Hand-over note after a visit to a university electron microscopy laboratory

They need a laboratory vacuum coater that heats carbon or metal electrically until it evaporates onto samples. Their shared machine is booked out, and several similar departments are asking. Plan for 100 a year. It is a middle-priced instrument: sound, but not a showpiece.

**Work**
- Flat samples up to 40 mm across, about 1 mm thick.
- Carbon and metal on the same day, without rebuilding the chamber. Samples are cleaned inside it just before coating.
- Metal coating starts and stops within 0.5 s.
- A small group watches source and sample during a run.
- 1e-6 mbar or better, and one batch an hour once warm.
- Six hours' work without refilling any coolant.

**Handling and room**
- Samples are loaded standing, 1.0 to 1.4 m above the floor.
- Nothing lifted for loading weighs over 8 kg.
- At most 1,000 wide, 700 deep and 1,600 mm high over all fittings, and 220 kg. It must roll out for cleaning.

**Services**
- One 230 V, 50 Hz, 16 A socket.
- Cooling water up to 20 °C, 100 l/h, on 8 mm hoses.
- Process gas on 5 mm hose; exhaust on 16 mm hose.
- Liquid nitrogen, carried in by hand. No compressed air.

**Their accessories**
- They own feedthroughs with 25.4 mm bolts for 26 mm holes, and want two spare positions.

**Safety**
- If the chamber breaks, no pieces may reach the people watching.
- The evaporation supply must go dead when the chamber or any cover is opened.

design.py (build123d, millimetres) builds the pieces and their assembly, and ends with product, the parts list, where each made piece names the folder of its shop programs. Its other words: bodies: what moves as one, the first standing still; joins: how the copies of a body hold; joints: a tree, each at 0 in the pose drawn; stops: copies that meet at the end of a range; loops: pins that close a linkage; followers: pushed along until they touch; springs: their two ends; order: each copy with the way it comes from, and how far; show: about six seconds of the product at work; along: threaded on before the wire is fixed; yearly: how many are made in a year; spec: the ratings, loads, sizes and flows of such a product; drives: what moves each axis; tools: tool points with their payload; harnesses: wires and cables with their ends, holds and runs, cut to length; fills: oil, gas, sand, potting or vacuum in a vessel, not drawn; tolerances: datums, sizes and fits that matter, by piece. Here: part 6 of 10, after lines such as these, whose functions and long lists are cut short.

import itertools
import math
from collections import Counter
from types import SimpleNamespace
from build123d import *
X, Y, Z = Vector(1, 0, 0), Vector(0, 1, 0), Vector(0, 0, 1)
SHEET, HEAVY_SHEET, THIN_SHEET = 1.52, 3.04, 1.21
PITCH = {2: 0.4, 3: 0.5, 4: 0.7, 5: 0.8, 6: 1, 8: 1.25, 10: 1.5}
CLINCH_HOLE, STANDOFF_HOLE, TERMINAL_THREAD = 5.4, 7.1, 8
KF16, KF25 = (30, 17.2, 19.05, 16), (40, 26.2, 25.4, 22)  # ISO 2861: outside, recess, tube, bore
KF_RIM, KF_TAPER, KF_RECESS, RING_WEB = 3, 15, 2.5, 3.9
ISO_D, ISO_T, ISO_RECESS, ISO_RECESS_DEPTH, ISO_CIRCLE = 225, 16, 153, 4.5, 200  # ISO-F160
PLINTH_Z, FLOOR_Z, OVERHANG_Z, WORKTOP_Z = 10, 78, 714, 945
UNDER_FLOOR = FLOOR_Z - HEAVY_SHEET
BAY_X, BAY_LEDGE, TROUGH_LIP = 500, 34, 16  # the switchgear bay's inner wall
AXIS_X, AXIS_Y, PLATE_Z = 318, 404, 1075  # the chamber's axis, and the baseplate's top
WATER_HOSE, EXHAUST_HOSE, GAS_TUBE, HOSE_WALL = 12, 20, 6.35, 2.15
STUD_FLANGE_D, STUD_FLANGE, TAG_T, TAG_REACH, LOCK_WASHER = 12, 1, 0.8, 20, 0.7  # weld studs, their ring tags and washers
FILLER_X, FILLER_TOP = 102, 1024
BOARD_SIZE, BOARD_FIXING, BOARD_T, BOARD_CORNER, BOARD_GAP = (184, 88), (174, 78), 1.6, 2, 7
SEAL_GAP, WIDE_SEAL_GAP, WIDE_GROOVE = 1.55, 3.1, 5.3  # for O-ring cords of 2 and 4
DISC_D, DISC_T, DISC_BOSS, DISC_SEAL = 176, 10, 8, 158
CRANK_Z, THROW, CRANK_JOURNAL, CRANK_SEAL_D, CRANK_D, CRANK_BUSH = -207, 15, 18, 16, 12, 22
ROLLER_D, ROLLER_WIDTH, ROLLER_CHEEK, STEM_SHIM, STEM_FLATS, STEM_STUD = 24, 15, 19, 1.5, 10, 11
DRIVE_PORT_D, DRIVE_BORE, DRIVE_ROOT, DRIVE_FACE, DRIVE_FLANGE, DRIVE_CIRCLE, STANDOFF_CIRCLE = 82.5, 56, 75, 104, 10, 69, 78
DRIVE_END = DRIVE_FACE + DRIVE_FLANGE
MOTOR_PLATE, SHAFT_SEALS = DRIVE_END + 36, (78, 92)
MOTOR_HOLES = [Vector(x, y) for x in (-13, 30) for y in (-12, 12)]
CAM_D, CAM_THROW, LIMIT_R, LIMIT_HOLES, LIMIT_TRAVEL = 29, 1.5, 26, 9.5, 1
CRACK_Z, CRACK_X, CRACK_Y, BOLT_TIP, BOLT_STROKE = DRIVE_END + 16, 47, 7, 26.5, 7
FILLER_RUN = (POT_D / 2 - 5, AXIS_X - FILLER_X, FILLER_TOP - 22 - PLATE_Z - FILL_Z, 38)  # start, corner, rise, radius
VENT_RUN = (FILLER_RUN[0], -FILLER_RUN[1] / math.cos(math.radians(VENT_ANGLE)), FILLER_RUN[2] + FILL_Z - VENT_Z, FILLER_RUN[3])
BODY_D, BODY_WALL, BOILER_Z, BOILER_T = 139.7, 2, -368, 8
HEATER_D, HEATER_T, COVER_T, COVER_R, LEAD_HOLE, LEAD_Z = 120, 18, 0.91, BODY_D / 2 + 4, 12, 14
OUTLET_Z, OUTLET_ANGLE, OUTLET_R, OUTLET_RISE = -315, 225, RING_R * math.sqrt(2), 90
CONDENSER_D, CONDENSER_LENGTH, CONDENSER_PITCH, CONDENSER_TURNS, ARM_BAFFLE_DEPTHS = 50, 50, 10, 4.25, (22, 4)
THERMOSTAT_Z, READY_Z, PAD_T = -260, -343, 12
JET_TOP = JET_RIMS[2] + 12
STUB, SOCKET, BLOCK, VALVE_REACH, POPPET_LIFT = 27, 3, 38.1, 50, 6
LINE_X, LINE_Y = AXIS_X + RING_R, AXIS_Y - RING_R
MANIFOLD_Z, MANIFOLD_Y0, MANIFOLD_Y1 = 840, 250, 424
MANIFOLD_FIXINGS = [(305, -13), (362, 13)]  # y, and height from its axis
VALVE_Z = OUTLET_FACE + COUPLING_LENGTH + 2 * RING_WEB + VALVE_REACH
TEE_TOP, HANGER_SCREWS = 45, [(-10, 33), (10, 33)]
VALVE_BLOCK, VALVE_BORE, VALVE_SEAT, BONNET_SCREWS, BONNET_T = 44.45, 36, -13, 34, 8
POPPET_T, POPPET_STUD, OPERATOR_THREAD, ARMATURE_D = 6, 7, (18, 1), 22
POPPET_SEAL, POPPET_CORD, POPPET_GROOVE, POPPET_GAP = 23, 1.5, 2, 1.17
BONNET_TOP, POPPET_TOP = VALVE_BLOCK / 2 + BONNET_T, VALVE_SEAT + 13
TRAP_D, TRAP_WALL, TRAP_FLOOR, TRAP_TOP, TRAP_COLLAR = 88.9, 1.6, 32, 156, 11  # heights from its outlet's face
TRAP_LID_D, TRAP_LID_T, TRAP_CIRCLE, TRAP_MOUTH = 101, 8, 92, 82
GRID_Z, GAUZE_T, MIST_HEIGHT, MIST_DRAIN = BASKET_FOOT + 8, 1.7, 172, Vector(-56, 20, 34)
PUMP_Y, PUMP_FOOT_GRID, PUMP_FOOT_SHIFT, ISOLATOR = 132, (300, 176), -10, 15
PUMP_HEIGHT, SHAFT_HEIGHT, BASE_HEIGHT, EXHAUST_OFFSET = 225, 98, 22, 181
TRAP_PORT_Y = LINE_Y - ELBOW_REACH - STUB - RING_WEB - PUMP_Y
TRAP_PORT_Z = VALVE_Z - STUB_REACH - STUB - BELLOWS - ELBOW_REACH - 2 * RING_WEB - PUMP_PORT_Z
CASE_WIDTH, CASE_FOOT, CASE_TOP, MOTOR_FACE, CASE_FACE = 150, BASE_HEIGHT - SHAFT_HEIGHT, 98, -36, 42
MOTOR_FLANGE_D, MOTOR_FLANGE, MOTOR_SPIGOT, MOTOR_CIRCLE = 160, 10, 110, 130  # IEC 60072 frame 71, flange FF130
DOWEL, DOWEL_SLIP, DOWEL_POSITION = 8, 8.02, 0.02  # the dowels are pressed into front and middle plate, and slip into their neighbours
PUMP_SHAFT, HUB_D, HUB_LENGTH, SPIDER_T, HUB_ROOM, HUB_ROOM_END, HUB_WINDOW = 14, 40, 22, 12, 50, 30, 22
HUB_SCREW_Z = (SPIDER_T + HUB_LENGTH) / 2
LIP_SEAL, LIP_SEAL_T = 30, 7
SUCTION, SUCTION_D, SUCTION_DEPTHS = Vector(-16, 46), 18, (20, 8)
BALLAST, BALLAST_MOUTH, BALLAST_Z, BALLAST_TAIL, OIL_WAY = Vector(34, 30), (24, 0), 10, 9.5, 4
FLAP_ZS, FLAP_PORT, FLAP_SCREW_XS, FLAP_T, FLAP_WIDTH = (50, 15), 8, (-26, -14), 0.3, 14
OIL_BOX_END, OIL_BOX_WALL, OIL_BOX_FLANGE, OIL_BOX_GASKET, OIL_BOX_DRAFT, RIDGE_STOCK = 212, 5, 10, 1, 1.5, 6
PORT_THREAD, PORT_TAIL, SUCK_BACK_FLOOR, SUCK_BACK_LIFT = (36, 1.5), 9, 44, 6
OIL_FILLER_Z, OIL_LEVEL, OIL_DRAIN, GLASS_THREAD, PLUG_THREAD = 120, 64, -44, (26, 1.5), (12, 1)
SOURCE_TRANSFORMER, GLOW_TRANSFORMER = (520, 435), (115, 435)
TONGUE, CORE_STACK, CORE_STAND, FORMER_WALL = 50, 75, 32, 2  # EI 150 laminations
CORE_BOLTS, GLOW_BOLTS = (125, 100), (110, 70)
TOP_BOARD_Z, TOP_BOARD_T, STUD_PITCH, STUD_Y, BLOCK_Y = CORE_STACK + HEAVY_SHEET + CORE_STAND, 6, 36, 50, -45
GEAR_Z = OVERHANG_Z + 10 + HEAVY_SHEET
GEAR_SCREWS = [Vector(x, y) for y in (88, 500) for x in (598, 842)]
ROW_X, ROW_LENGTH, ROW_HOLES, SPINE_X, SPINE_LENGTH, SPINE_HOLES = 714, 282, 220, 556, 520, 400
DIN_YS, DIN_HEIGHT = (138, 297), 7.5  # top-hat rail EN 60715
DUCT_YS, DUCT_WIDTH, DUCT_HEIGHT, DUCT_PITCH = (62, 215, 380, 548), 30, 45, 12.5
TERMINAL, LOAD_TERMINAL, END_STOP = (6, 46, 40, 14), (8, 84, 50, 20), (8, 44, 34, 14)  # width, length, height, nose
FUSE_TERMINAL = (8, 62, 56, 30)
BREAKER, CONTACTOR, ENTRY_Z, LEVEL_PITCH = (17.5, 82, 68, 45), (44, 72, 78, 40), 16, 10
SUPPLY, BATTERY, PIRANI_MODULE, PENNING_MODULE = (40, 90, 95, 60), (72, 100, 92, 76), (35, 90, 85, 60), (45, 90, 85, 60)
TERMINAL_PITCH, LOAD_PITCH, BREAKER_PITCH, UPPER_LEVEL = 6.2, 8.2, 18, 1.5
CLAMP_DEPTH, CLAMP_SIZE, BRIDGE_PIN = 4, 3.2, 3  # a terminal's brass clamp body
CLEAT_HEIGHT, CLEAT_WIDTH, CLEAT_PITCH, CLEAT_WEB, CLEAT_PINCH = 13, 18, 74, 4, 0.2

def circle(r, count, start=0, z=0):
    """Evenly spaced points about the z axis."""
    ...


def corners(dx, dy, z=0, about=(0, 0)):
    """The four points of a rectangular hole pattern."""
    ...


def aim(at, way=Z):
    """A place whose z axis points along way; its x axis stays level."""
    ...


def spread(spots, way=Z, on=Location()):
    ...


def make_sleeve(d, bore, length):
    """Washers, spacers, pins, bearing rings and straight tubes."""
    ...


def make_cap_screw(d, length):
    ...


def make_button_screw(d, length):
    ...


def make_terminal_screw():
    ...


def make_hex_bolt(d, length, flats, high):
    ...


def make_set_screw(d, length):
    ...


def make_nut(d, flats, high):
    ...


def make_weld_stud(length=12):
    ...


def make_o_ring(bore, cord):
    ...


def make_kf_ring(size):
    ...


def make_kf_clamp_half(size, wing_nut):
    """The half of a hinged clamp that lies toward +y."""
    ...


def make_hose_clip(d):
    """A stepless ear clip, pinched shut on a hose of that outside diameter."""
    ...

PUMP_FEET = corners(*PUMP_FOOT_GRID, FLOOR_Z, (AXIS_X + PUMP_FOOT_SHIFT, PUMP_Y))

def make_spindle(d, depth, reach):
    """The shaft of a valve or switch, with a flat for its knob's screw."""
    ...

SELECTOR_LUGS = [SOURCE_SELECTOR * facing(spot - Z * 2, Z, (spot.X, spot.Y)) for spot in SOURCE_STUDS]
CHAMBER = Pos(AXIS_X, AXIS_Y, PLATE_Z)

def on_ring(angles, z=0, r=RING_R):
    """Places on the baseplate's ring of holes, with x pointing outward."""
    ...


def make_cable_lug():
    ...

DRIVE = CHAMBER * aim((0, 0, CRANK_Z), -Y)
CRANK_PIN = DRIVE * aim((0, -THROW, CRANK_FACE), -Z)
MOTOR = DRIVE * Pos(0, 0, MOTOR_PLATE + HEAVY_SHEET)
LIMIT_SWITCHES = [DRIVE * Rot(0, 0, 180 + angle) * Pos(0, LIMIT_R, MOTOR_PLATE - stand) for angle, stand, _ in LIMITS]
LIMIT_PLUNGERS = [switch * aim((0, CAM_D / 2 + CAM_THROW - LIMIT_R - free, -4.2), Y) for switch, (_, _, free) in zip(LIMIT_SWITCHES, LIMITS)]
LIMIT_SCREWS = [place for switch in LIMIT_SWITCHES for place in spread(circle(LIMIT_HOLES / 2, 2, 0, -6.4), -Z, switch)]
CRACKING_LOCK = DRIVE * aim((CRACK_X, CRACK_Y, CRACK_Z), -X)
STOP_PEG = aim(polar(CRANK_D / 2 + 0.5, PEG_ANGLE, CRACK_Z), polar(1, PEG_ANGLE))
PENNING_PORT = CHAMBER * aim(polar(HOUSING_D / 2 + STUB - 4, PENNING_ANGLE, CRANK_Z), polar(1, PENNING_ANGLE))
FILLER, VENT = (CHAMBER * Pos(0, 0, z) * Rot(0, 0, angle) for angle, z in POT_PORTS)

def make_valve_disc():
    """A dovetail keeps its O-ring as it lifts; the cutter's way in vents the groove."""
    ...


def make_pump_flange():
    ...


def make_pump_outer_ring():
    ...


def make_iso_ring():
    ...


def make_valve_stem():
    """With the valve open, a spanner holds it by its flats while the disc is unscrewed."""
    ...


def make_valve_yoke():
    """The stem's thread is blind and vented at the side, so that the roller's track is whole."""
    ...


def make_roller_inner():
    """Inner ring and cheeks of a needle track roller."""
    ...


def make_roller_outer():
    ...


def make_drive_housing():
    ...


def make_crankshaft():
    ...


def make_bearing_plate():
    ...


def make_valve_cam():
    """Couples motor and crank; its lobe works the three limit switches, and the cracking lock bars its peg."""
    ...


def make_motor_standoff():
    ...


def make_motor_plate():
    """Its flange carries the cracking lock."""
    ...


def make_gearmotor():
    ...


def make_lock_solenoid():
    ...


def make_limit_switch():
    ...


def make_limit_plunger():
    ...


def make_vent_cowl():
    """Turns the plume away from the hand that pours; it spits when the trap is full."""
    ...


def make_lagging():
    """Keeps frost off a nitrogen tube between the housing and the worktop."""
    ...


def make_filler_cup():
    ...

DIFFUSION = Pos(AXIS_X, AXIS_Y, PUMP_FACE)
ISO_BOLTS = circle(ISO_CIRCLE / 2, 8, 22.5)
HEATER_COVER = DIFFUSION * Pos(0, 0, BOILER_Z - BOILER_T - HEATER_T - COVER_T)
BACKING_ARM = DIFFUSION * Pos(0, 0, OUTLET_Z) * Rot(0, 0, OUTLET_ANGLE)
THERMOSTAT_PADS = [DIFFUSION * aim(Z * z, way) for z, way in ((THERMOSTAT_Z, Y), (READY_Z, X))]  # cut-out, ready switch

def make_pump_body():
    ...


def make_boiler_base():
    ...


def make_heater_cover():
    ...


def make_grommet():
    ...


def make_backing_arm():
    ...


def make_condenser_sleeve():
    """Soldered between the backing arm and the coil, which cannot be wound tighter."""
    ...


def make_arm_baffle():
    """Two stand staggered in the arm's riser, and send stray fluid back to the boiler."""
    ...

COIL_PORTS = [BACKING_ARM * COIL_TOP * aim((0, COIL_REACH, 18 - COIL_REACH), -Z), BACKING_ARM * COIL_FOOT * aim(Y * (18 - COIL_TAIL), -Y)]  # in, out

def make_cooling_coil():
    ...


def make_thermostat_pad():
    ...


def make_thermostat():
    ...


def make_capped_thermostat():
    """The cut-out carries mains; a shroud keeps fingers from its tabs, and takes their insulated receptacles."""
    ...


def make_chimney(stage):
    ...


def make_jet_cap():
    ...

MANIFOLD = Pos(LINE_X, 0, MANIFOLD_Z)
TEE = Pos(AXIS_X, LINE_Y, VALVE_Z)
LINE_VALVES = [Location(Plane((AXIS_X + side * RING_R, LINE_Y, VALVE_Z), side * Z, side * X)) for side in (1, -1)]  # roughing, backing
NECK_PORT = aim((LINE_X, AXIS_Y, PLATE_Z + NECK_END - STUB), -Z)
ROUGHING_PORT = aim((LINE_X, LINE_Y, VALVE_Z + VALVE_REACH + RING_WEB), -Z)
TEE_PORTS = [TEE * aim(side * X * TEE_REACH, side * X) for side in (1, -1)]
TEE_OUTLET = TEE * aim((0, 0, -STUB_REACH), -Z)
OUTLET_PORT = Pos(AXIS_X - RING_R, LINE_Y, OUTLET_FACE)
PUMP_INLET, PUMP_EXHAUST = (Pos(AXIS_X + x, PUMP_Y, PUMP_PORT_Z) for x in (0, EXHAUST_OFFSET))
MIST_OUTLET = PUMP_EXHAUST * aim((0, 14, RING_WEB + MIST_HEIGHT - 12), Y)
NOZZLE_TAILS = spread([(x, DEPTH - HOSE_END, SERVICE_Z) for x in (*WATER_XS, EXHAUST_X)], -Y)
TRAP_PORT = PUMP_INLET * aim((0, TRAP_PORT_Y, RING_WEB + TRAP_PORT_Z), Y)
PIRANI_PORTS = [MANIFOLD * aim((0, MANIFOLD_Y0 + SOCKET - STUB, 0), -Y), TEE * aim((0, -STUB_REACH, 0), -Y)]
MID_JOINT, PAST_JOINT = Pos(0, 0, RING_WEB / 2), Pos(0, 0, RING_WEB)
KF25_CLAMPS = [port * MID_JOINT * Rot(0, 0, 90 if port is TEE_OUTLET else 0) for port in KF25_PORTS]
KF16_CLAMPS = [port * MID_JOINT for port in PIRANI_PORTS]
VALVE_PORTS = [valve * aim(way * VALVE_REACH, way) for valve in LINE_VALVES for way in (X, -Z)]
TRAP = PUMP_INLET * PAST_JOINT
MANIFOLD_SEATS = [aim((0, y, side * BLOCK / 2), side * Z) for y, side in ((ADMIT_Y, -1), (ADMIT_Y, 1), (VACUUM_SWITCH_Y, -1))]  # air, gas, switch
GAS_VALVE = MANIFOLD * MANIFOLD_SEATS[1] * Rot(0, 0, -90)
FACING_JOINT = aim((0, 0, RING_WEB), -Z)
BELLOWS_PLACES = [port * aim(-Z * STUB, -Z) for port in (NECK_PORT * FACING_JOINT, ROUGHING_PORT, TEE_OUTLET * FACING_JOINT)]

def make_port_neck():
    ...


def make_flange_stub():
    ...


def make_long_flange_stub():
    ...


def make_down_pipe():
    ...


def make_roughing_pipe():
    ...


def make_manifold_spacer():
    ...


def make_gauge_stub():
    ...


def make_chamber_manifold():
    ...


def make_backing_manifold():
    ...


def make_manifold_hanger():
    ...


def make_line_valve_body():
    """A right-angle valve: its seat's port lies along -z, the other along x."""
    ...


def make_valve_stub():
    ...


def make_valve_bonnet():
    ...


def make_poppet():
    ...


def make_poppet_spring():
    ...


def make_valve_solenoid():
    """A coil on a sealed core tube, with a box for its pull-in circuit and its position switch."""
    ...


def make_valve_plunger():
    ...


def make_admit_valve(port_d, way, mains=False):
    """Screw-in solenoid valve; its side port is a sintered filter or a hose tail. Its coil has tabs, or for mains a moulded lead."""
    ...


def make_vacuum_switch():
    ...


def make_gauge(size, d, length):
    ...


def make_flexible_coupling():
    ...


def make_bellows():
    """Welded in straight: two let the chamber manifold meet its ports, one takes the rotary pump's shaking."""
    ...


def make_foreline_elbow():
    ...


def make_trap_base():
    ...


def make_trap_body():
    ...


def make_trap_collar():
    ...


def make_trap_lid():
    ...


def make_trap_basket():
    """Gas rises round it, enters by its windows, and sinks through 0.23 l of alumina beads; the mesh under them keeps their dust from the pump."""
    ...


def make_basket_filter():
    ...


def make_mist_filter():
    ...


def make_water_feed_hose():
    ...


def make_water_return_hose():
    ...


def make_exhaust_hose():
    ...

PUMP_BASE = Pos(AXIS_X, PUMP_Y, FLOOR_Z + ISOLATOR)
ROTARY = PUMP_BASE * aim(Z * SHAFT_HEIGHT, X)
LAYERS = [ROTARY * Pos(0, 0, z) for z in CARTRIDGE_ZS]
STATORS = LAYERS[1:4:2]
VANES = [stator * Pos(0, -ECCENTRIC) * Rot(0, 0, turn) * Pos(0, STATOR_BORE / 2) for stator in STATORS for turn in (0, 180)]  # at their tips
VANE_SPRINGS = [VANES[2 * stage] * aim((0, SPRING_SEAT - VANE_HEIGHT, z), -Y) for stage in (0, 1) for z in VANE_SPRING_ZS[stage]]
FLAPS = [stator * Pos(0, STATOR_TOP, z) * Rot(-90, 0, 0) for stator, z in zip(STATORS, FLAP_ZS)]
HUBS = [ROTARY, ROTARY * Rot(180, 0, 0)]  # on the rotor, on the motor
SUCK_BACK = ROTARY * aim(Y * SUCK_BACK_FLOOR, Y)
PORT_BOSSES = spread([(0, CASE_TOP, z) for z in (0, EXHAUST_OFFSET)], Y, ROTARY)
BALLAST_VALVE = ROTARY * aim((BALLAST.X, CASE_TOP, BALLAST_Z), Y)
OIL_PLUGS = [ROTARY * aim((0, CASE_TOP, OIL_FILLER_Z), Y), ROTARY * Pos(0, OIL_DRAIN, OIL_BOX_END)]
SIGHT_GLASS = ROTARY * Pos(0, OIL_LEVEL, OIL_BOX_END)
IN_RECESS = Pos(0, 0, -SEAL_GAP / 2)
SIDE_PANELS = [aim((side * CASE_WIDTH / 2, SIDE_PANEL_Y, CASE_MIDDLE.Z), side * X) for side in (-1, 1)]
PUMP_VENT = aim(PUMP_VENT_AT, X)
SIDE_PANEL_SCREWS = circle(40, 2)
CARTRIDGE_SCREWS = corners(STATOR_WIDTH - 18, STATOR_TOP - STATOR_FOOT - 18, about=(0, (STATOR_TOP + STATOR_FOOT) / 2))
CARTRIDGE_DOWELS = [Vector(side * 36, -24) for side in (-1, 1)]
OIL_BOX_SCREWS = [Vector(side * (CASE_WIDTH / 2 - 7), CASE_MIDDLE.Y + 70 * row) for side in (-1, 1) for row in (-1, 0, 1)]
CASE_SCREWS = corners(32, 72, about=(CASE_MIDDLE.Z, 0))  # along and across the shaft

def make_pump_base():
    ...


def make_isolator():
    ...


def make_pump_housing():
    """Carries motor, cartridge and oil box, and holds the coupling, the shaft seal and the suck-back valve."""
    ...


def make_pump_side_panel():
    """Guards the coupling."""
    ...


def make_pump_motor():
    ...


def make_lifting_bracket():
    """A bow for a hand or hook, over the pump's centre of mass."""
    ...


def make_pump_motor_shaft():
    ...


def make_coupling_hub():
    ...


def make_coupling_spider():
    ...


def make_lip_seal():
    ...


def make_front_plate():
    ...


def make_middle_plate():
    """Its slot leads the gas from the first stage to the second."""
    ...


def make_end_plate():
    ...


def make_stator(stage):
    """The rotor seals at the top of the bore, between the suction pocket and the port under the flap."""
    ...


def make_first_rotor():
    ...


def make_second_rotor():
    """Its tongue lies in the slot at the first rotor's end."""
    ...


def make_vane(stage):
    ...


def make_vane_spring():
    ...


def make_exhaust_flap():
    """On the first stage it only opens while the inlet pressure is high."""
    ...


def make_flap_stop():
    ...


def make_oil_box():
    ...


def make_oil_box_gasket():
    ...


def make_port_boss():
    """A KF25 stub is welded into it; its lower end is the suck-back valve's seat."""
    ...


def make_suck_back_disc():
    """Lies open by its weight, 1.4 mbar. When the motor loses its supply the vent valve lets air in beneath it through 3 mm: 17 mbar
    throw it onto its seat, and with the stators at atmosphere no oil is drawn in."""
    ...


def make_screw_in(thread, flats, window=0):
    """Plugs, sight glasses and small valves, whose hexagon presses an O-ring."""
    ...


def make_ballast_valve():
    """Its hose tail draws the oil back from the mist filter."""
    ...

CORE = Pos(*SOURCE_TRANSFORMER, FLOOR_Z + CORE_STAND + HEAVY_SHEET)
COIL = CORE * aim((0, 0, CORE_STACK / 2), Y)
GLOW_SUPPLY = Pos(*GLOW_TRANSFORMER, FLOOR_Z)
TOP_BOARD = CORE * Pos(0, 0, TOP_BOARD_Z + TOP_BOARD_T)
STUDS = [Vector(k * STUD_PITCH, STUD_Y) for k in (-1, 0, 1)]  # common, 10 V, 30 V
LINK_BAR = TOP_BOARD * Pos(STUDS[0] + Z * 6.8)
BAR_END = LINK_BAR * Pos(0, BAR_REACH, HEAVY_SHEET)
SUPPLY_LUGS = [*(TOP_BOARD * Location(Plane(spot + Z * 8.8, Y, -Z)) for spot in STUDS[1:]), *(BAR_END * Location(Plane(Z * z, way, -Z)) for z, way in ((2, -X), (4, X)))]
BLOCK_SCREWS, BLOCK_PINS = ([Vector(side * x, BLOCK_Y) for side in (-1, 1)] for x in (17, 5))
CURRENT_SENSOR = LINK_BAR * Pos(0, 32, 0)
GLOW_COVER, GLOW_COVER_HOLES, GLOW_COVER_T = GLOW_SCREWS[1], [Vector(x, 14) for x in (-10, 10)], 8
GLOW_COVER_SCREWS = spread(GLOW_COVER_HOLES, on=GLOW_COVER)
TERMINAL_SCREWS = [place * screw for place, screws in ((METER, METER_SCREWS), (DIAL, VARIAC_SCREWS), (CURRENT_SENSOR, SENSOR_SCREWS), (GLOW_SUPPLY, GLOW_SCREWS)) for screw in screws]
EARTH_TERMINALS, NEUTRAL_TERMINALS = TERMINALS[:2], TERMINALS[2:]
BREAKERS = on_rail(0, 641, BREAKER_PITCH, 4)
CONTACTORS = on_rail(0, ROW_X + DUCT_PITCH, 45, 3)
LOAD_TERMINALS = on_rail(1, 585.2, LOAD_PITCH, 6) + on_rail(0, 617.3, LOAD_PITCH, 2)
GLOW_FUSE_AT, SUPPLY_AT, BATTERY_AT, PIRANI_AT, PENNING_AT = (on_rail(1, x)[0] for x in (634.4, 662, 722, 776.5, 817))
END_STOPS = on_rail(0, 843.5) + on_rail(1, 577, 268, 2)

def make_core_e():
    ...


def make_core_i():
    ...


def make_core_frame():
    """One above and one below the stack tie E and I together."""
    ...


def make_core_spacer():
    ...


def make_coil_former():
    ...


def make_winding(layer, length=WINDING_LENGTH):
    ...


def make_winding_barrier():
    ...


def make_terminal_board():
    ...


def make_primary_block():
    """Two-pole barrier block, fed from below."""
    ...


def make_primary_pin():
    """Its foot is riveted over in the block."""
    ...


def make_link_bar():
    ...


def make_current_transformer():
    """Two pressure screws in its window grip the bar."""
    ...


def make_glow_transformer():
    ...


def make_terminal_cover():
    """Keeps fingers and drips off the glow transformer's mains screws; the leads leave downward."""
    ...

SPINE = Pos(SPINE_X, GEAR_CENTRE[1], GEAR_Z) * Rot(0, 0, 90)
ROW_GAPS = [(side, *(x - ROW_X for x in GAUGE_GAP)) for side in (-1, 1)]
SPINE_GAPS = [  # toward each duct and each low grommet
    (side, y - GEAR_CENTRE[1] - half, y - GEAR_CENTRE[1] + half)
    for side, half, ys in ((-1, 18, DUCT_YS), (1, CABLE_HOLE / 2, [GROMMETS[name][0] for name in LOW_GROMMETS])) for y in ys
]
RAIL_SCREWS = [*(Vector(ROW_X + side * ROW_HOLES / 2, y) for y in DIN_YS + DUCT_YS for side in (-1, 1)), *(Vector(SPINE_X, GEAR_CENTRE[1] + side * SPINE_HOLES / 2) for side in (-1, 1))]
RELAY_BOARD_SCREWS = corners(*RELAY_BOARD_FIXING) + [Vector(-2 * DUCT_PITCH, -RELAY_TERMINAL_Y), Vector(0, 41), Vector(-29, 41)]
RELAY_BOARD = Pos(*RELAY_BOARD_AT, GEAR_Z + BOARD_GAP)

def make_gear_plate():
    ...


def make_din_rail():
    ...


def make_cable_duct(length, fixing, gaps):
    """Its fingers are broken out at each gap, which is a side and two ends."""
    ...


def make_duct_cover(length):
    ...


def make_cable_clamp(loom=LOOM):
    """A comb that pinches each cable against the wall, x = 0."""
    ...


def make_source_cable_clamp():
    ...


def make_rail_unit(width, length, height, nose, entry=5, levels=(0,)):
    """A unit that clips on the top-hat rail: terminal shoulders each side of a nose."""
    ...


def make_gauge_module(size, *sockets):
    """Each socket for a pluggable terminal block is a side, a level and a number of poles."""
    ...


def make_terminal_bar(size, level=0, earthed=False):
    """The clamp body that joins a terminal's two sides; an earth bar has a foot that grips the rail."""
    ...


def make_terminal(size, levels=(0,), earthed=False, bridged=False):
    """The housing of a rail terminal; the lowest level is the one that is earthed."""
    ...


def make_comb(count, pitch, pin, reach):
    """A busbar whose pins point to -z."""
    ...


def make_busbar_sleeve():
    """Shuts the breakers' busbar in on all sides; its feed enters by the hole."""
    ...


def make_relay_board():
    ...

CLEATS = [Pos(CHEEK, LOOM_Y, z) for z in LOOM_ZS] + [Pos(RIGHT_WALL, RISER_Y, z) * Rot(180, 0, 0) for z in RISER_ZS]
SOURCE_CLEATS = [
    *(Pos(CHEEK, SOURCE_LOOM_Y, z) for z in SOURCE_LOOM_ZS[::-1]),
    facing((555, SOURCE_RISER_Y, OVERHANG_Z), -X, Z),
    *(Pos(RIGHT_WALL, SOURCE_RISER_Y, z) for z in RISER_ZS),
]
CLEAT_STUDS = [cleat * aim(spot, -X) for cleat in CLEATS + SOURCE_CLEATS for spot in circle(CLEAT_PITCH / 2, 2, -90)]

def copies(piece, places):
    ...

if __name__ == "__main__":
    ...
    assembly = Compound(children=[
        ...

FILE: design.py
        VENT * Pos(VENT_RUN[1] - FILLER_RUN[1], 0, 0) * make_lagging(),  # Lagging-2
        VENT * Pos(VENT_RUN[1], 0, VENT_RUN[2]) * make_vent_cowl(),  # Vent cowl-1
        Pos(FILLER_X, AXIS_Y, FILLER_TOP) * make_filler_cup(),  # Filler cup-1
        CHAMBER * make_valve_disc(),  # Valve disc-1
        CHAMBER * Pos(0, 0, WIDE_SEAL_GAP / 2) * make_o_ring(DISC_SEAL, 4),  # Valve O-ring-2
        CHAMBER * make_valve_stem(),  # Valve stem-1
        CHAMBER * Pos(0, 0, -DISC_BOSS - STEM_SHIM) * make_sleeve(14, 8.1, STEM_SHIM),  # Shim washer-2
        DRIVE * Pos(0, -THROW, 0) * make_valve_yoke(),  # Valve yoke-1
        DRIVE * make_drive_housing(),  # Drive housing-1
        DRIVE * Pos(0, 0, 92) * make_o_ring(51, 3),  # Drive O-ring-1
        DRIVE * Pos(0, 0, DRIVE_END) * make_bearing_plate(),  # Bearing plate-1
        *copies(make_cap_screw(5, 20), spread(circle(DRIVE_CIRCLE / 2, 4, 0, DRIVE_END + SHEET), on=DRIVE)),  # Flange screw
        DRIVE * make_crankshaft(),  # Crankshaft-1
        *copies(make_o_ring(13, 2), [DRIVE * Pos(0, 0, z) for z in SHAFT_SEALS]),  # Small gland O-ring
        DRIVE * Pos(0, 0, DRIVE_END - 8) * make_sleeve(28, 17.3, 8),  # Crank bearing outer-1
        DRIVE * Pos(0, 0, DRIVE_END - 8) * make_sleeve(17.1, 12, 8),  # Crank bearing inner-1
        CRANK_PIN * make_roller_inner(),  # Roller inner-1
        CRANK_PIN * make_roller_outer(),  # Roller outer-1
        CRANK_PIN * Pos(0, 0, ROLLER_WIDTH) * make_hex_bolt(8, 25, 13, 5.3),  # Hexagon screw-1
        DRIVE * make_valve_cam(),  # Valve cam-1
        *copies(make_set_screw(5, 10), spread([(-15, 0, DRIVE_END + 11), (-13.5, 0, MOTOR_PLATE - 8)], -X, DRIVE)),  # Hub screw
        *copies(make_motor_standoff(), spread(circle(STANDOFF_CIRCLE / 2, 4, 45, DRIVE_END), on=DRIVE)),  # Motor standoff
        DRIVE * Pos(0, 0, MOTOR_PLATE) * make_motor_plate(),  # Motor plate-1
        *copies(make_cap_screw(5, 12), spread(circle(STANDOFF_CIRCLE / 2, 4, 45), on=MOTOR)),  # Bracket screw
        MOTOR * make_gearmotor(),  # Valve motor-1
        MOTOR * Rot(0, 180, 0) * Rot(0, 0, 90) * make_spindle(8, 28, 17),  # Valve motor shaft-1
        *copies(make_button_screw(4, 10), spread([spot - Z * HEAVY_SHEET for spot in MOTOR_HOLES], -Z, MOTOR)),  # Button screw
        *copies(make_limit_switch(), LIMIT_SWITCHES),  # Limit switch
        *copies(make_limit_plunger(), LIMIT_PLUNGERS),  # Limit plunger
        *copies(make_cap_screw(2, 16), LIMIT_SCREWS),  # Limit switch screw
        *copies(make_sleeve(6, 3.2, BOARD_GAP), spread(circle(LIMIT_HOLES / 2, 2), on=LIMIT_SWITCHES[2])),  # Board spacer
        DRIVE * STOP_PEG * make_sleeve(6, 0, 18),  # Stop peg-1
        CRACKING_LOCK * make_lock_solenoid(),  # Cracking solenoid-1
        CRACKING_LOCK * Pos(0, 0, -40) * make_sleeve(8, 0, 40 + CRACK_X - BOLT_TIP),  # Cracking bolt-1
        CRACKING_LOCK * Pos(0, 0, HEAVY_SHEET) * make_nut(16, 19, 3),  # Panel nut-2
        DIFFUSION * make_pump_flange(),  # Pump flange-1
        DIFFUSION * Pos(0, 0, RING_WEB / 2) * make_iso_ring(),  # Pump centring ring-1
        DIFFUSION * Pos(0, 0, RING_WEB / 2) * make_o_ring(157, 5.3),  # Pump O-ring-1
        DIFFUSION * make_pump_outer_ring(),  # Pump outer ring-1
        *copies(make_hex_bolt(10, 50, 16, 6.4), spread(ISO_BOLTS, on=DIFFUSION * Pos(0, 0, RING_WEB + ISO_T))),  # Flange bolt
        *copies(make_nut(10, 16, 8.4), spread([spot - Z * (ISO_T + (HEAVY_SHEET if spot.Y < -90 else 0)) for spot in ISO_BOLTS], -Z, DIFFUSION)),  # Flange nut
        DIFFUSION * make_pump_body(),  # Pump body-1
        DIFFUSION * Pos(0, 0, BOILER_Z) * make_boiler_base(),  # Boiler base-1
        BACKING_ARM * make_backing_arm(),  # Backing arm-1
        BACKING_ARM * aim(X * (BODY_D / 2 + 0.5), X) * make_condenser_sleeve(),  # Condenser sleeve-1
        *copies(make_arm_baffle(), [BACKING_ARM * Pos(OUTLET_R, 0, OUTLET_RISE - depth) * Rot(0, 0, 180 * k) for k, depth in enumerate(ARM_BAFFLE_DEPTHS)]),  # Arm baffle
        BACKING_ARM * make_cooling_coil(),  # Cooling coil-1
        *copies(make_thermostat_pad(), THERMOSTAT_PADS),  # Thermostat pad
        THERMOSTAT_PADS[0] * Pos(0, 0, BODY_D / 2 + PAD_T) * make_capped_thermostat(),  # Pump thermostat-1
        THERMOSTAT_PADS[1] * Pos(0, 0, BODY_D / 2 + PAD_T) * make_thermostat(),  # Ready switch-1
        DIFFUSION * Pos(0, 0, BOILER_Z - BOILER_T - HEATER_T) * make_sleeve(HEATER_D, 17, HEATER_T),  # Pump heater-1
        HEATER_COVER * make_heater_cover(),  # Heater cover-1
        HEATER_COVER * aim((0, COVER_R, LEAD_Z), Y) * make_grommet(),  # Grommet-3
        HEATER_COVER * aim((0, 0, 0), -Z) * make_cap_screw(8, 16),  # Base screw-5
        DIFFUSION * make_chimney(0),  # Lower chimney-1
        DIFFUSION * make_chimney(1),  # Middle chimney-1
        DIFFUSION * make_chimney(2),  # Upper chimney-1
        DIFFUSION * make_jet_cap(),  # Jet cap-1
        DIFFUSION * Pos(0, 0, BOILER_Z + 3) * make_sleeve(6, 0, 315),  # Jet tie rod-1
        DIFFUSION * Pos(0, 0, JET_TOP) * make_nut(6, 10, 5.2),  # Plain nut-18
        on_ring([0])[0] * make_port_neck(),  # Port neck-1

        *copies(make_flange_stub(), [PENNING_PORT, NECK_PORT, NECK_PORT * FACING_JOINT, ROUGHING_PORT, TEE_OUTLET, OUTLET_PORT, PUMP_INLET, PUMP_EXHAUST, TRAP_PORT, TRAP * Rot(180, 0, 0)]),  # Flange stub
        *copies(make_flange_stub(), [port * FACING_JOINT for port in (TEE_OUTLET, TRAP_PORT)]),  # Flange stub
        *copies(make_bellows(), BELLOWS_PLACES),  # Bellows
        *copies(make_long_flange_stub(), TEE_PORTS),  # Long flange stub
        *copies(make_gauge_stub(), PIRANI_PORTS),  # Gauge stub
        MANIFOLD * make_chamber_manifold(),  # Chamber manifold-1
        MANIFOLD * Pos(0, AXIS_Y, BLOCK / 2 - SOCKET) * make_down_pipe(),  # Down pipe-1
        MANIFOLD * aim((0, LINE_Y, SOCKET - BLOCK / 2), -Z) * make_roughing_pipe(),  # Roughing pipe-1
        *copies(make_manifold_spacer(), spread([(BLOCK / 2, y, z) for y, z in MANIFOLD_FIXINGS], X, MANIFOLD)),  # Manifold spacer
        *copies(make_cap_screw(5, 50), spread([(BAY_X + SHEET, y, MANIFOLD_Z + z) for y, z in MANIFOLD_FIXINGS], X)),  # Manifold screw
        TEE * make_backing_manifold(),  # Backing manifold-1
        Pos(AXIS_X, AXIS_Y, VALVE_Z) * make_manifold_hanger(),  # Manifold hanger-1
        *copies(make_cap_screw(5, 12), spread([(x, -BLOCK / 2 - HEAVY_SHEET, z) for x, z in HANGER_SCREWS], -Y, TEE)),  # Bracket screw
        *copies(make_line_valve_body(), LINE_VALVES),  # Line valve body
        *copies(make_valve_stub(), VALVE_PORTS),  # Valve stub
        *copies(make_poppet(), LINE_VALVES),  # Poppet
        *copies(make_o_ring(POPPET_SEAL, POPPET_CORD), [valve * Pos(0, 0, VALVE_SEAT + POPPET_GAP / 2) for valve in LINE_VALVES]),  # Poppet O-ring
        *copies(make_poppet_spring(), [valve * Pos(0, 0, VALVE_SEAT + POPPET_T) for valve in LINE_VALVES]),  # Poppet spring
        *copies(make_valve_bonnet(), LINE_VALVES),  # Valve bonnet
        *copies(make_o_ring(32.5, 2), [valve * Pos(0, 0, (VALVE_BLOCK - BONNET_T) / 2) for valve in LINE_VALVES]),  # Bonnet O-ring
        *copies(make_cap_screw(4, 14), [valve * Pos(spot) for valve in LINE_VALVES for spot in corners(BONNET_SCREWS, BONNET_SCREWS, BONNET_TOP)]),  # Lid screw
        *copies(make_o_ring(OPERATOR_THREAD[0], 2), [valve * Pos(0, 0, BONNET_TOP - SEAL_GAP / 2) for valve in LINE_VALVES]),  # Wide seat O-ring
        *copies(make_valve_solenoid(), [valve * Pos(0, 0, BONNET_TOP) for valve in LINE_VALVES]),  # Valve solenoid
        *copies(make_valve_plunger(), [valve * Pos(0, 0, POPPET_TOP) for valve in LINE_VALVES]),  # Valve plunger
        MANIFOLD * MANIFOLD_SEATS[0] * make_admit_valve(11, X),  # Air admit valve-1
        GAS_VALVE * make_admit_valve(5, Y),  # Gas admit valve-1
        MANIFOLD * MANIFOLD_SEATS[2] * make_vacuum_switch(),  # Vacuum switch-1
        *copies(make_o_ring(12, 2), [MANIFOLD * seat * Pos(0, 0, -SEAL_GAP / 2) for seat in MANIFOLD_SEATS]),  # Seat O-ring
        *copies(make_gauge(KF16, 32, 80), [port * PAST_JOINT for port in PIRANI_PORTS]),  # Pirani gauge
        PENNING_PORT * PAST_JOINT * make_gauge(KF25, 62, 88),  # Penning gauge-1
        OUTLET_PORT * PAST_JOINT * make_flexible_coupling(),  # Flexible coupling-1
        TRAP * Pos(0, TRAP_PORT_Y + RING_WEB + STUB, TRAP_PORT_Z) * Rot(0, 0, 90) * make_foreline_elbow(),  # Foreline elbow-1
        *copies(make_kf_ring(KF25), KF25_CLAMPS),  # KF25 ring
        *copies(make_o_ring(28, 5), KF25_CLAMPS),  # KF25 O-ring
        *copies(make_kf_clamp_half(KF25, False), [place * Rot(0, 0, 180) for place in KF25_CLAMPS]),  # KF25 clamp jaw
        *copies(make_kf_clamp_half(KF25, True), KF25_CLAMPS),  # KF25 clamp
        *copies(make_kf_ring(KF16), KF16_CLAMPS),  # KF16 ring
        *copies(make_o_ring(18, 5), KF16_CLAMPS),  # KF16 O-ring
        *copies(make_kf_clamp_half(KF16, False), [place * Rot(0, 0, 180) for place in KF16_CLAMPS]),  # KF16 clamp jaw
        *copies(make_kf_clamp_half(KF16, True), KF16_CLAMPS),  # KF16 clamp
        PUMP_BASE * make_pump_base(),  # Pump base-1
        ROTARY * make_pump_housing(),  # Pump housing-1
        *copies(make_cap_screw(8, 16), spread([spot + Z * (BASE_HEIGHT - HEAVY_SHEET) for spot in CASE_SCREWS], -Z, PUMP_BASE)),  # Base screw
        *copies(make_pump_side_panel(), [ROTARY * side for side in SIDE_PANELS]),  # Pump side panel
        *copies(make_button_screw(4, 10), [ROTARY * side * Pos(spot + Z * SHEET) for side in SIDE_PANELS for spot in SIDE_PANEL_SCREWS]),  # Button screw
        ROTARY * Pos(0, 0, MOTOR_FACE) * make_pump_motor(),  # Pump motor-1
        ROTARY * make_pump_motor_shaft(),  # Pump motor shaft-1
        ROTARY * Pos(0, 0, MOTOR_FACE - MOTOR_FLANGE - HEAVY_SHEET) * make_lifting_bracket(),  # Lifting bracket-1
        *copies(make_hex_bolt(8, 25, 13, 5.3), spread([spot - Z * HEAVY_SHEET * (spot.Y > 0) for spot in circle(MOTOR_CIRCLE / 2, 4, 45, MOTOR_FACE - MOTOR_FLANGE)], -Z, ROTARY)),  # Hexagon screw
        *copies(make_coupling_hub(), HUBS),  # Coupling hub
        ROTARY * make_coupling_spider(),  # Coupling spider-1
        *copies(make_set_screw(5, 10), [hub * aim((-PUMP_SHAFT / 2 - 9, 0, HUB_SCREW_Z), -X) for hub in HUBS]),  # Hub screw
        LAYERS[0] * Pos(0, 0, -LIP_SEAL_T) * make_lip_seal(),  # Shaft seal-1
        LAYERS[0] * Pos(SUCTION) * IN_RECESS * make_o_ring(SUCTION_D, 2),  # Wide seat O-ring-3
        LAYERS[0] * Pos(BALLAST) * IN_RECESS * make_o_ring(OIL_WAY, 2),  # Ballast O-ring-1
        LAYERS[0] * make_front_plate(),  # Front plate-1
        LAYERS[1] * make_stator(0),  # First stator-1
        LAYERS[2] * make_middle_plate(),  # Middle plate-1
        LAYERS[3] * make_stator(1),  # Second stator-1
        LAYERS[4] * make_end_plate(),  # End plate-1
        *copies(make_sleeve(DOWEL, 0, 28), spread([spot - Z * 8 for spot in CARTRIDGE_DOWELS], on=LAYERS[0])),  # Front dowel
        *copies(make_sleeve(DOWEL, 0, 60), spread([spot - Z * 7 for spot in CARTRIDGE_DOWELS], on=LAYERS[2])),  # Rear dowel
        *copies(make_cap_screw(8, 170), spread(CARTRIDGE_SCREWS, on=LAYERS[5])),  # Cartridge screw
        STATORS[0] * make_first_rotor(),  # First rotor-1
        STATORS[1] * make_second_rotor(),  # Second rotor-1
        *copies(make_vane(0), VANES[:2]),  # First vane
        *copies(make_vane(1), VANES[2:]),  # Second vane
        *copies(make_vane_spring(), VANE_SPRINGS),  # Vane spring
        *copies(make_exhaust_flap(), FLAPS),  # Exhaust flap
        *copies(make_flap_stop(), [flap * Pos(0, 0, FLAP_T) for flap in FLAPS]),  # Flap stop
        *copies(make_cap_screw(4, 8), [flap * Pos(x, 0, FLAP_T + SHEET) for flap in FLAPS for x in FLAP_SCREW_XS]),  # Cap screw
        LAYERS[0] * make_oil_box_gasket(),  # Oil box gasket-1
        ROTARY * make_oil_box(),  # Oil box-1
        *copies(make_cap_screw(5, 20), spread([spot + Z * (OIL_BOX_GASKET + OIL_BOX_FLANGE) for spot in OIL_BOX_SCREWS], on=LAYERS[0])),  # Flange screw
        SIGHT_GLASS * make_screw_in(GLASS_THREAD[0], 29, window=20),  # Sight glass-1
        SIGHT_GLASS * IN_RECESS * make_o_ring(GLASS_THREAD[0], 2),  # Gland O-ring-10
        *copies(make_screw_in(PLUG_THREAD[0], 17), OIL_PLUGS),  # Oil plug
        BALLAST_VALVE * make_ballast_valve(),  # Ballast valve-1
        *copies(make_o_ring(PLUG_THREAD[0], 2), [place * IN_RECESS for place in (*OIL_PLUGS, BALLAST_VALVE, ROTARY * PUMP_VENT)]),  # Seat O-ring
        SUCK_BACK * make_suck_back_disc(),  # Suck-back disc-1
        ROTARY * PUMP_VENT * make_admit_valve(11, -Y, mains=True),  # Pump vent valve-1
        *copies(make_port_boss(), PORT_BOSSES),  # Port boss
        *copies(make_o_ring(PORT_THREAD[0], 2), [place * IN_RECESS for place in PORT_BOSSES]),  # Port O-ring
        *copies(make_isolator(), spread(PUMP_FEET)),  # Pump isolator
        *copies(make_button_screw(6, 8), spread([foot + Z * (ISOLATOR + HEAVY_SHEET) for foot in PUMP_FEET])),  # Floor screw
        TRAP * make_trap_base(),  # Trap base-1
        TRAP * make_trap_body(),  # Trap body-1
        TRAP * make_trap_collar(),  # Trap collar-1
        TRAP * make_trap_basket(),  # Trap basket-1
        TRAP * Pos(0, 0, GRID_Z) * make_basket_filter(),  # Basket filter-1
        TRAP * make_trap_lid(),  # Trap lid-1
        TRAP * Pos(0, 0, TRAP_TOP - 4.5) * make_o_ring(78.5, 2),  # Trap O-ring-1
        *copies(make_cap_screw(4, 14), spread(circle(TRAP_CIRCLE / 2, 4, 45, TRAP_TOP + TRAP_LID_T), on=TRAP)),  # Lid screw
        PUMP_EXHAUST * PAST_JOINT * make_mist_filter(),  # Mist filter-1
        Pos(NOZZLE_TAILS[0].position) * make_water_feed_hose(),  # Water feed hose-1
        Pos(NOZZLE_TAILS[1].position) * make_water_return_hose(),  # Water return hose-1
        Pos(NOZZLE_TAILS[2].position) * make_exhaust_hose(),  # Exhaust hose-1
        *copies(make_hose_clip(WATER_HOSE), [port * Pos(0, 0, 3) for port in COIL_PORTS + NOZZLE_TAILS[:2]]),  # Water hose clip
        *copies(make_hose_clip(EXHAUST_HOSE), [port * Pos(0, 0, 3) for port in (MIST_OUTLET, NOZZLE_TAILS[2])]),  # Exhaust hose clip
        CORE * make_core_e(),  # Core E-1
        CORE * make_core_i(),  # Core I-1
        COIL * make_coil_former(),  # Coil former-1
        COIL * make_winding(0),  # Primary winding-1
        COIL * make_winding_barrier(),  # Winding barrier-1
        COIL * make_winding(2),  # Secondary winding-1
        COIL * make_winding(3),  # Boost winding-1
        *copies(make_core_frame(), [CORE * Pos(0, 0, z) for z in (-HEAVY_SHEET, CORE_STACK)]),  # Core frame
        *copies(make_core_spacer(), spread(corners(*CORE_BOLTS, -HEAVY_SHEET - CORE_STAND) + corners(*CORE_BOLTS, TOP_BOARD_Z - CORE_STAND), on=CORE)),  # Core spacer
        TOP_BOARD * make_terminal_board(),  # Terminal board-1
        *copies(make_sleeve(12, 6.4, 1.6), spread(corners(*CORE_BOLTS), on=TOP_BOARD)),  # Plain washer
        *copies(make_sleeve(6, 0, 165), spread(corners(*CORE_BOLTS, UNDER_FLOOR - 1, SOURCE_TRANSFORMER))),  # Core stud
        *copies(make_nut(6, 10, 5.2), spread(corners(*CORE_BOLTS, 1.6), on=TOP_BOARD)),  # Plain nut
        *copies(make_hex_bolt(8, 25, 13, 5.3), [*spread([spot - Z * TOP_BOARD_T for spot in STUDS], -Z, TOP_BOARD), BAR_END * aim(-Z * HEAVY_SHEET, -Z)]),  # Terminal stud
        *copies(make_nut(8, 13, 6.8), [*spread(STUDS, on=TOP_BOARD), LINK_BAR * Pos(0, 0, HEAVY_SHEET), *(aim(SUPPLY_LUGS[k].position) for k in (0, 1, 3))]),  # Terminal nut
        LINK_BAR * make_link_bar(),  # Link bar-1
        *copies(make_cable_lug(), SUPPLY_LUGS),  # Cable lug
        *copies(make_cable_lug(), SELECTOR_LUGS),  # Cable lug
        *copies(make_nut(8, 13, 6.8), [lug * aim((0, 0, 0), -Z) for lug in SELECTOR_LUGS]),  # Terminal nut
        CURRENT_SENSOR * make_current_transformer(),  # Current transformer-1
        TOP_BOARD * Pos(0, BLOCK_Y) * make_primary_block(),  # Primary block-1
        *copies(make_primary_pin(), spread(BLOCK_PINS, on=TOP_BOARD)),  # Primary pin
        *copies(make_button_screw(4, 10), spread([spot + Z * 4 for spot in BLOCK_SCREWS], on=TOP_BOARD)),  # Button screw
        GLOW_SUPPLY * make_glow_transformer(),  # Glow transformer-1
        GLOW_SUPPLY * GLOW_COVER * make_terminal_cover(),  # Terminal cover-1
        *copies(make_cap_screw(4, 14), [GLOW_SUPPLY * screw * Pos(0, 0, GLOW_COVER_T) for screw in GLOW_COVER_SCREWS]),  # Lid screw
        *copies(make_terminal_screw(), TERMINAL_SCREWS),  # Terminal screw
        *copies(make_button_screw(6, 8), spread(corners(*GLOW_BOLTS, FLOOR_Z + 2, GLOW_TRANSFORMER))),  # Floor screw
        *copies(make_sleeve(STANDOFF_HOLE, 4, 10), spread([spot + Z * OVERHANG_Z for spot in GEAR_SCREWS])),  # Gear plate standoff
        Pos(0, 0, GEAR_Z) * make_gear_plate(),  # Gear plate-1
        *copies(make_button_screw(4, 10), spread([spot + Z * GEAR_Z for spot in GEAR_SCREWS])),  # Button screw
        *copies(make_din_rail(), [Pos(ROW_X, y, GEAR_Z) for y in DIN_YS]),  # DIN rail
        *copies(make_cable_duct(ROW_LENGTH, ROW_HOLES, ROW_GAPS), [Pos(ROW_X, y, GEAR_Z) for y in DUCT_YS]),  # Cable duct
        SPINE * make_cable_duct(SPINE_LENGTH, SPINE_HOLES, SPINE_GAPS),  # Spine duct-1
        *copies(make_duct_cover(ROW_LENGTH), [Pos(ROW_X, y, GEAR_Z + DUCT_HEIGHT) for y in DUCT_YS]),  # Duct cover
        SPINE * Pos(0, 0, DUCT_HEIGHT) * make_duct_cover(SPINE_LENGTH),  # Spine cover-1
        *copies(make_button_screw(4, 8), spread([spot + Z * (GEAR_Z + 1) for spot in RAIL_SCREWS])),  # Cover screw
        *copies(make_terminal(TERMINAL, earthed=True), EARTH_TERMINALS),  # Earth terminal
        *copies(make_terminal_bar(TERMINAL, earthed=True), EARTH_TERMINALS),  # Earth terminal bar
        *copies(make_terminal(TERMINAL, bridged=True), NEUTRAL_TERMINALS),  # Neutral terminal
        *copies(make_terminal_bar(TERMINAL), NEUTRAL_TERMINALS),  # Neutral terminal bar
        NEUTRAL_TERMINALS[0] * Pos(0, 0, TERMINAL[2]) * make_comb(4, TERMINAL_PITCH, BRIDGE_PIN, TERMINAL[2] - ENTRY_Z - CLAMP_SIZE / 2),  # Neutral bridge-1
        *copies(make_terminal(LOAD_TERMINAL, (-1, 0, 1), earthed=True), LOAD_TERMINALS),  # Load terminal

        *copies(make_terminal_bar(LOAD_TERMINAL), [place * Pos(0, 0, z) for z in (0, LEVEL_PITCH) for place in LOAD_TERMINALS]),  # Load terminal bar
        *copies(make_terminal_bar(LOAD_TERMINAL, -1, earthed=True), LOAD_TERMINALS),  # Load earth bar
        *copies(make_rail_unit(*END_STOP), END_STOPS),  # Rail end stop
        *copies(make_rail_unit(*BREAKER), BREAKERS),  # Breaker
        BREAKERS[0] * aim((0, -BREAKER[1] / 2, ENTRY_Z), -Y) * make_comb(4, BREAKER_PITCH, 6.5, 5),  # Breaker busbar-1
        BREAKERS[0] * aim((0, -BREAKER[1] / 2, ENTRY_Z), -Y) * make_busbar_sleeve(),  # Busbar sleeve-1
        GLOW_FUSE_AT * make_rail_unit(*FUSE_TERMINAL),  # Glow fuse-1
        *copies(make_rail_unit(*CONTACTOR, levels=(0, UPPER_LEVEL)), CONTACTORS),  # Contactor
        SUPPLY_AT * make_rail_unit(*SUPPLY, levels=(0, UPPER_LEVEL)),  # Power supply-1
        BATTERY_AT * make_rail_unit(*BATTERY),  # Backup battery-1
        PIRANI_AT * make_gauge_module(PIRANI_MODULE, (1, 0, 4), (-1, 0, 3), (-1, UPPER_LEVEL, 3)),  # Pirani module-1
        PENNING_AT * make_gauge_module(PENNING_MODULE, (1, 0, 3)),  # Penning module-1
        RELAY_BOARD * make_relay_board(),  # Relay board-1
        *copies(make_sleeve(6, 3.2, BOARD_GAP), spread(RELAY_BOARD_SCREWS, -Z, RELAY_BOARD)),  # Board spacer
        *copies(make_button_screw(3, 16), spread(RELAY_BOARD_SCREWS, on=RELAY_BOARD * Pos(0, 0, BOARD_T))),  # Long panel screw
        *copies(make_weld_stud(20), CLEAT_STUDS),  # Cleat stud
        *copies(make_cable_clamp(), CLEATS),  # Cable clamp
        *copies(make_source_cable_clamp(), SOURCE_CLEATS),  # Source cable clamp
        *copies(make_sleeve(12, 6.4, 1.6), [place * Pos(0, 0, CLEAT_HEIGHT) for place in CLEAT_STUDS]),  # Plain washer
        *copies(make_nut(6, 10, 5.2), [place * Pos(0, 0, CLEAT_HEIGHT + 1.6) for place in CLEAT_STUDS]),  # Plain nut
    ])


# ---------------------------------------------------------------- product

STEEL, MILD, STAINLESS, A2 = "steel DC01", "mild steel S235", "stainless steel 304", "stainless steel 304"
ALLOY, SHEET_ALLOY, SPUN_ALLOY, ACETAL = "aluminium 6061-T6", "aluminium 5052-H32", "aluminium 1050-H14", "acetal (POM)"
CREAM, CHARCOAL, BLACK, IVORY = "#d6d1bd paint", "#3a3b40 paint", "black plastic", "#ece8dc plastic"
BRIGHT, SOOTY, PUMP_GREY = "stainless steel", "blackened steel", "light grey paint"
BRASS, IRON, SPRING_STAINLESS = "brass C360", "cast iron GJL-300", "stainless spring steel 301"
TRACK_ROLLER = "stainless track roller needle bearing 8 x 24 x 15, 5 kN static, vacuum greased"
GAS_STRUT = "gas spring strut 6/15, 200 N, stroke 140, 360 between eyes, damped on extension"
VALVE_OPERATOR = "sealed solenoid actuator 230 V 8 W, pull-in pulse 1.7 A, 260 N at stroke 6, with control input and position contact, two M12 sockets"
SHUTTER_SOLENOID = "rotary solenoid actuator 24 V 21 W, 0.15 N m through 45 degrees, spring return 0.075 N m, buffered stops"


def made(material, finish):
    return {"material": material, "finish": finish}


def stock(name, material=None, **more):
    return {"bought": name, **({"material": material, "finish": BRIGHT} if material else {}), **more}


def seal(name):
    return {"bought": name, "material": "rubber FKM"}


def unit(name, finish, grams, **more):
    return {"bought": name, "finish": finish, "grams": grams, **more}


def thread(is_male, d, pitch, start, end):
    return {"male": is_male, "d": d, "pitch": pitch, "from": start, "to": end}


def male(d, pitch, z0, z1):
    return [thread(True, d, pitch, (0, 0, z0), (0, 0, z1))]


def female(d, pitch, spots, z0, z1):
    return [thread(False, d, pitch, (spot.X, spot.Y, z0), (spot.X, spot.Y, z1)) for spot in map(Vector, spots)]


def terminals(screws):
    return [thread(False, 4, PITCH[4], screw.origin, screw.origin - screw.z_dir * TERMINAL_THREAD) for screw in map(Plane, screws)]


PIECES = {
    "Left side": made(STEEL, CREAM),
    "Right side": made(STEEL, CREAM),
    "Floor": made(STEEL, CREAM),
    "Floor rail": made(MILD, CREAM),
    "Fascia": made(STEEL, CREAM),
    "Trough": made(STEEL, CREAM),
    "Trough back": made(STEEL, CREAM),
    "Cable tray": made(STEEL, CREAM),
    "Tie shelf": made(STEEL, CREAM),
    "Tie bar": made(STAINLESS, BRIGHT),
    "Top rail": made(MILD, CREAM),
    "Rear cover": made(STEEL, CREAM),
    "Switch bracket": made(STEEL, CREAM),
    "Services panel": made(STEEL, CREAM),
    "Clinch nut": stock("CLINCH M4"),
    "Cover screw": stock("ISO7380 M4x8"),
    "Water nozzle": unit("bulkhead hose nozzle M12x1 for 8 mm water hose", "brass", 35, threads=male(12, 1, 0, -12)),
    "Bulkhead nut": stock("ISO4035 M12x1"),
    "Exhaust nozzle": unit("bulkhead hose nozzle M22x1.5 for 16 mm hose", BLACK, 18, threads=male(22, 1.5, 0, -12)),
    "Large panel nut": unit("panel nut M22x1.5", "zinc steel", 10, threads=female(22, 1.5, [(0, 0)], 0, 5)),
    "Mains inlet": unit("mains inlet IEC 60320 C20 250 V 16 A, snap-in", BLACK, 20, material="PA6"),
    "Gas nozzle": unit("bulkhead hose nozzle M8 for 5 mm gas hose", "blackened steel", 14, threads=male(8, 1.25, 0, -12)),
    "Side plug": unit("domed blanking plug 8.5, snap-in", BLACK, 1, material="PA6"),
    "Cable bush": unit("open cable grommet 50, snap-in", BLACK, 5, material="PA6"),
    "Cable clip": unit("self-adhesive cable tie mount 19 x 19", "white plastic", 0.8, material="PA6"),
    "Castor fork": unit("swivel castor 50 mm, 80 kg, plate 60 x 60", "zinc steel", 190),
    "Castor wheel": unit("swivel castor 50 mm, 80 kg, plate 60 x 60", BLACK, 45, material="PA6"),
    "Floor screw": stock("ISO7380 M6x8"),
    "Worktop": made(STEEL, CREAM),
    "Mat": unit("fine-ribbed rubber matting 3 mm, 400 x 186", "#57534f rubber", 260, material="rubber"),
    "Shroud": made(STEEL, CREAM),
    "Shroud cheek": made(STEEL, CREAM),
    "Left shroud bracket": made(STEEL, CREAM),
    "Right shroud bracket": made(STEEL, CREAM),
    "Cap screw": stock("ISO4762 M4x8", A2),
    "Shroud plug": unit("blanking plug 15, snap-in", BLACK, 2, material="PA6"),
    "Bleed valve": unit("panel needle valve, stainless, 5 mm tails", BRIGHT, 110, threads=male(10, 0.75, -SHEET, 4)),
    "Bleed spindle": unit("panel needle valve, stainless, 5 mm tails", BRIGHT, 8),
    "Small panel nut": unit("stainless panel nut M10x0.75", BRIGHT, 1.3, material=A2, threads=female(10, 0.75, [(0, 0)], 0, 2.5)),
    "Bleed knob": made(ACETAL, BLACK),
    "Set screw": stock("ISO4026 M4x8", A2),
    "Door": made(STEEL, CREAM),
    "Door bush": made(MILD, CREAM),
    "Earth stud": unit("stainless earthing weld stud M6x12, flange 12", BRIGHT, 3, material=A2, threads=male(6, 1, STUD_FLANGE, 12)),
    "Panel earth stud": unit("aluminium earthing weld stud M6x12, flange 12", "aluminium", 1, material=SHEET_ALLOY, threads=male(6, 1, STUD_FLANGE, 12)),
    "Core earth stud": stock("STUD M6x12"),
    "Earth tag": unit("crimp ring terminal M6", "tin", 1.5, material="copper"),
    "Earth washer": unit("toothed lock washer DIN 6797 A M6", "zinc steel", 0.3, material="spring steel"),
    "Pivot block": made(MILD, CREAM),
    "Pivot pin": unit("clevis pin ISO 2341 A 6 x 32", "zinc steel", 8, material=MILD),
    "Plain washer": stock("ISO7089 M6"),
    "Pivot spacer": made(ACETAL, "white plastic"),
    "Door stay stud": stock("STUD M5x15"),
    "Door stay": made(STEEL, "zinc steel"),
    "Stay bush": made(BRASS, "brass"),
    "Door stay nut": stock("ISO4032 M5"),
    "Door buffer": unit("push-in rubber buffer 14 x 20", "black rubber", 4, material="rubber"),
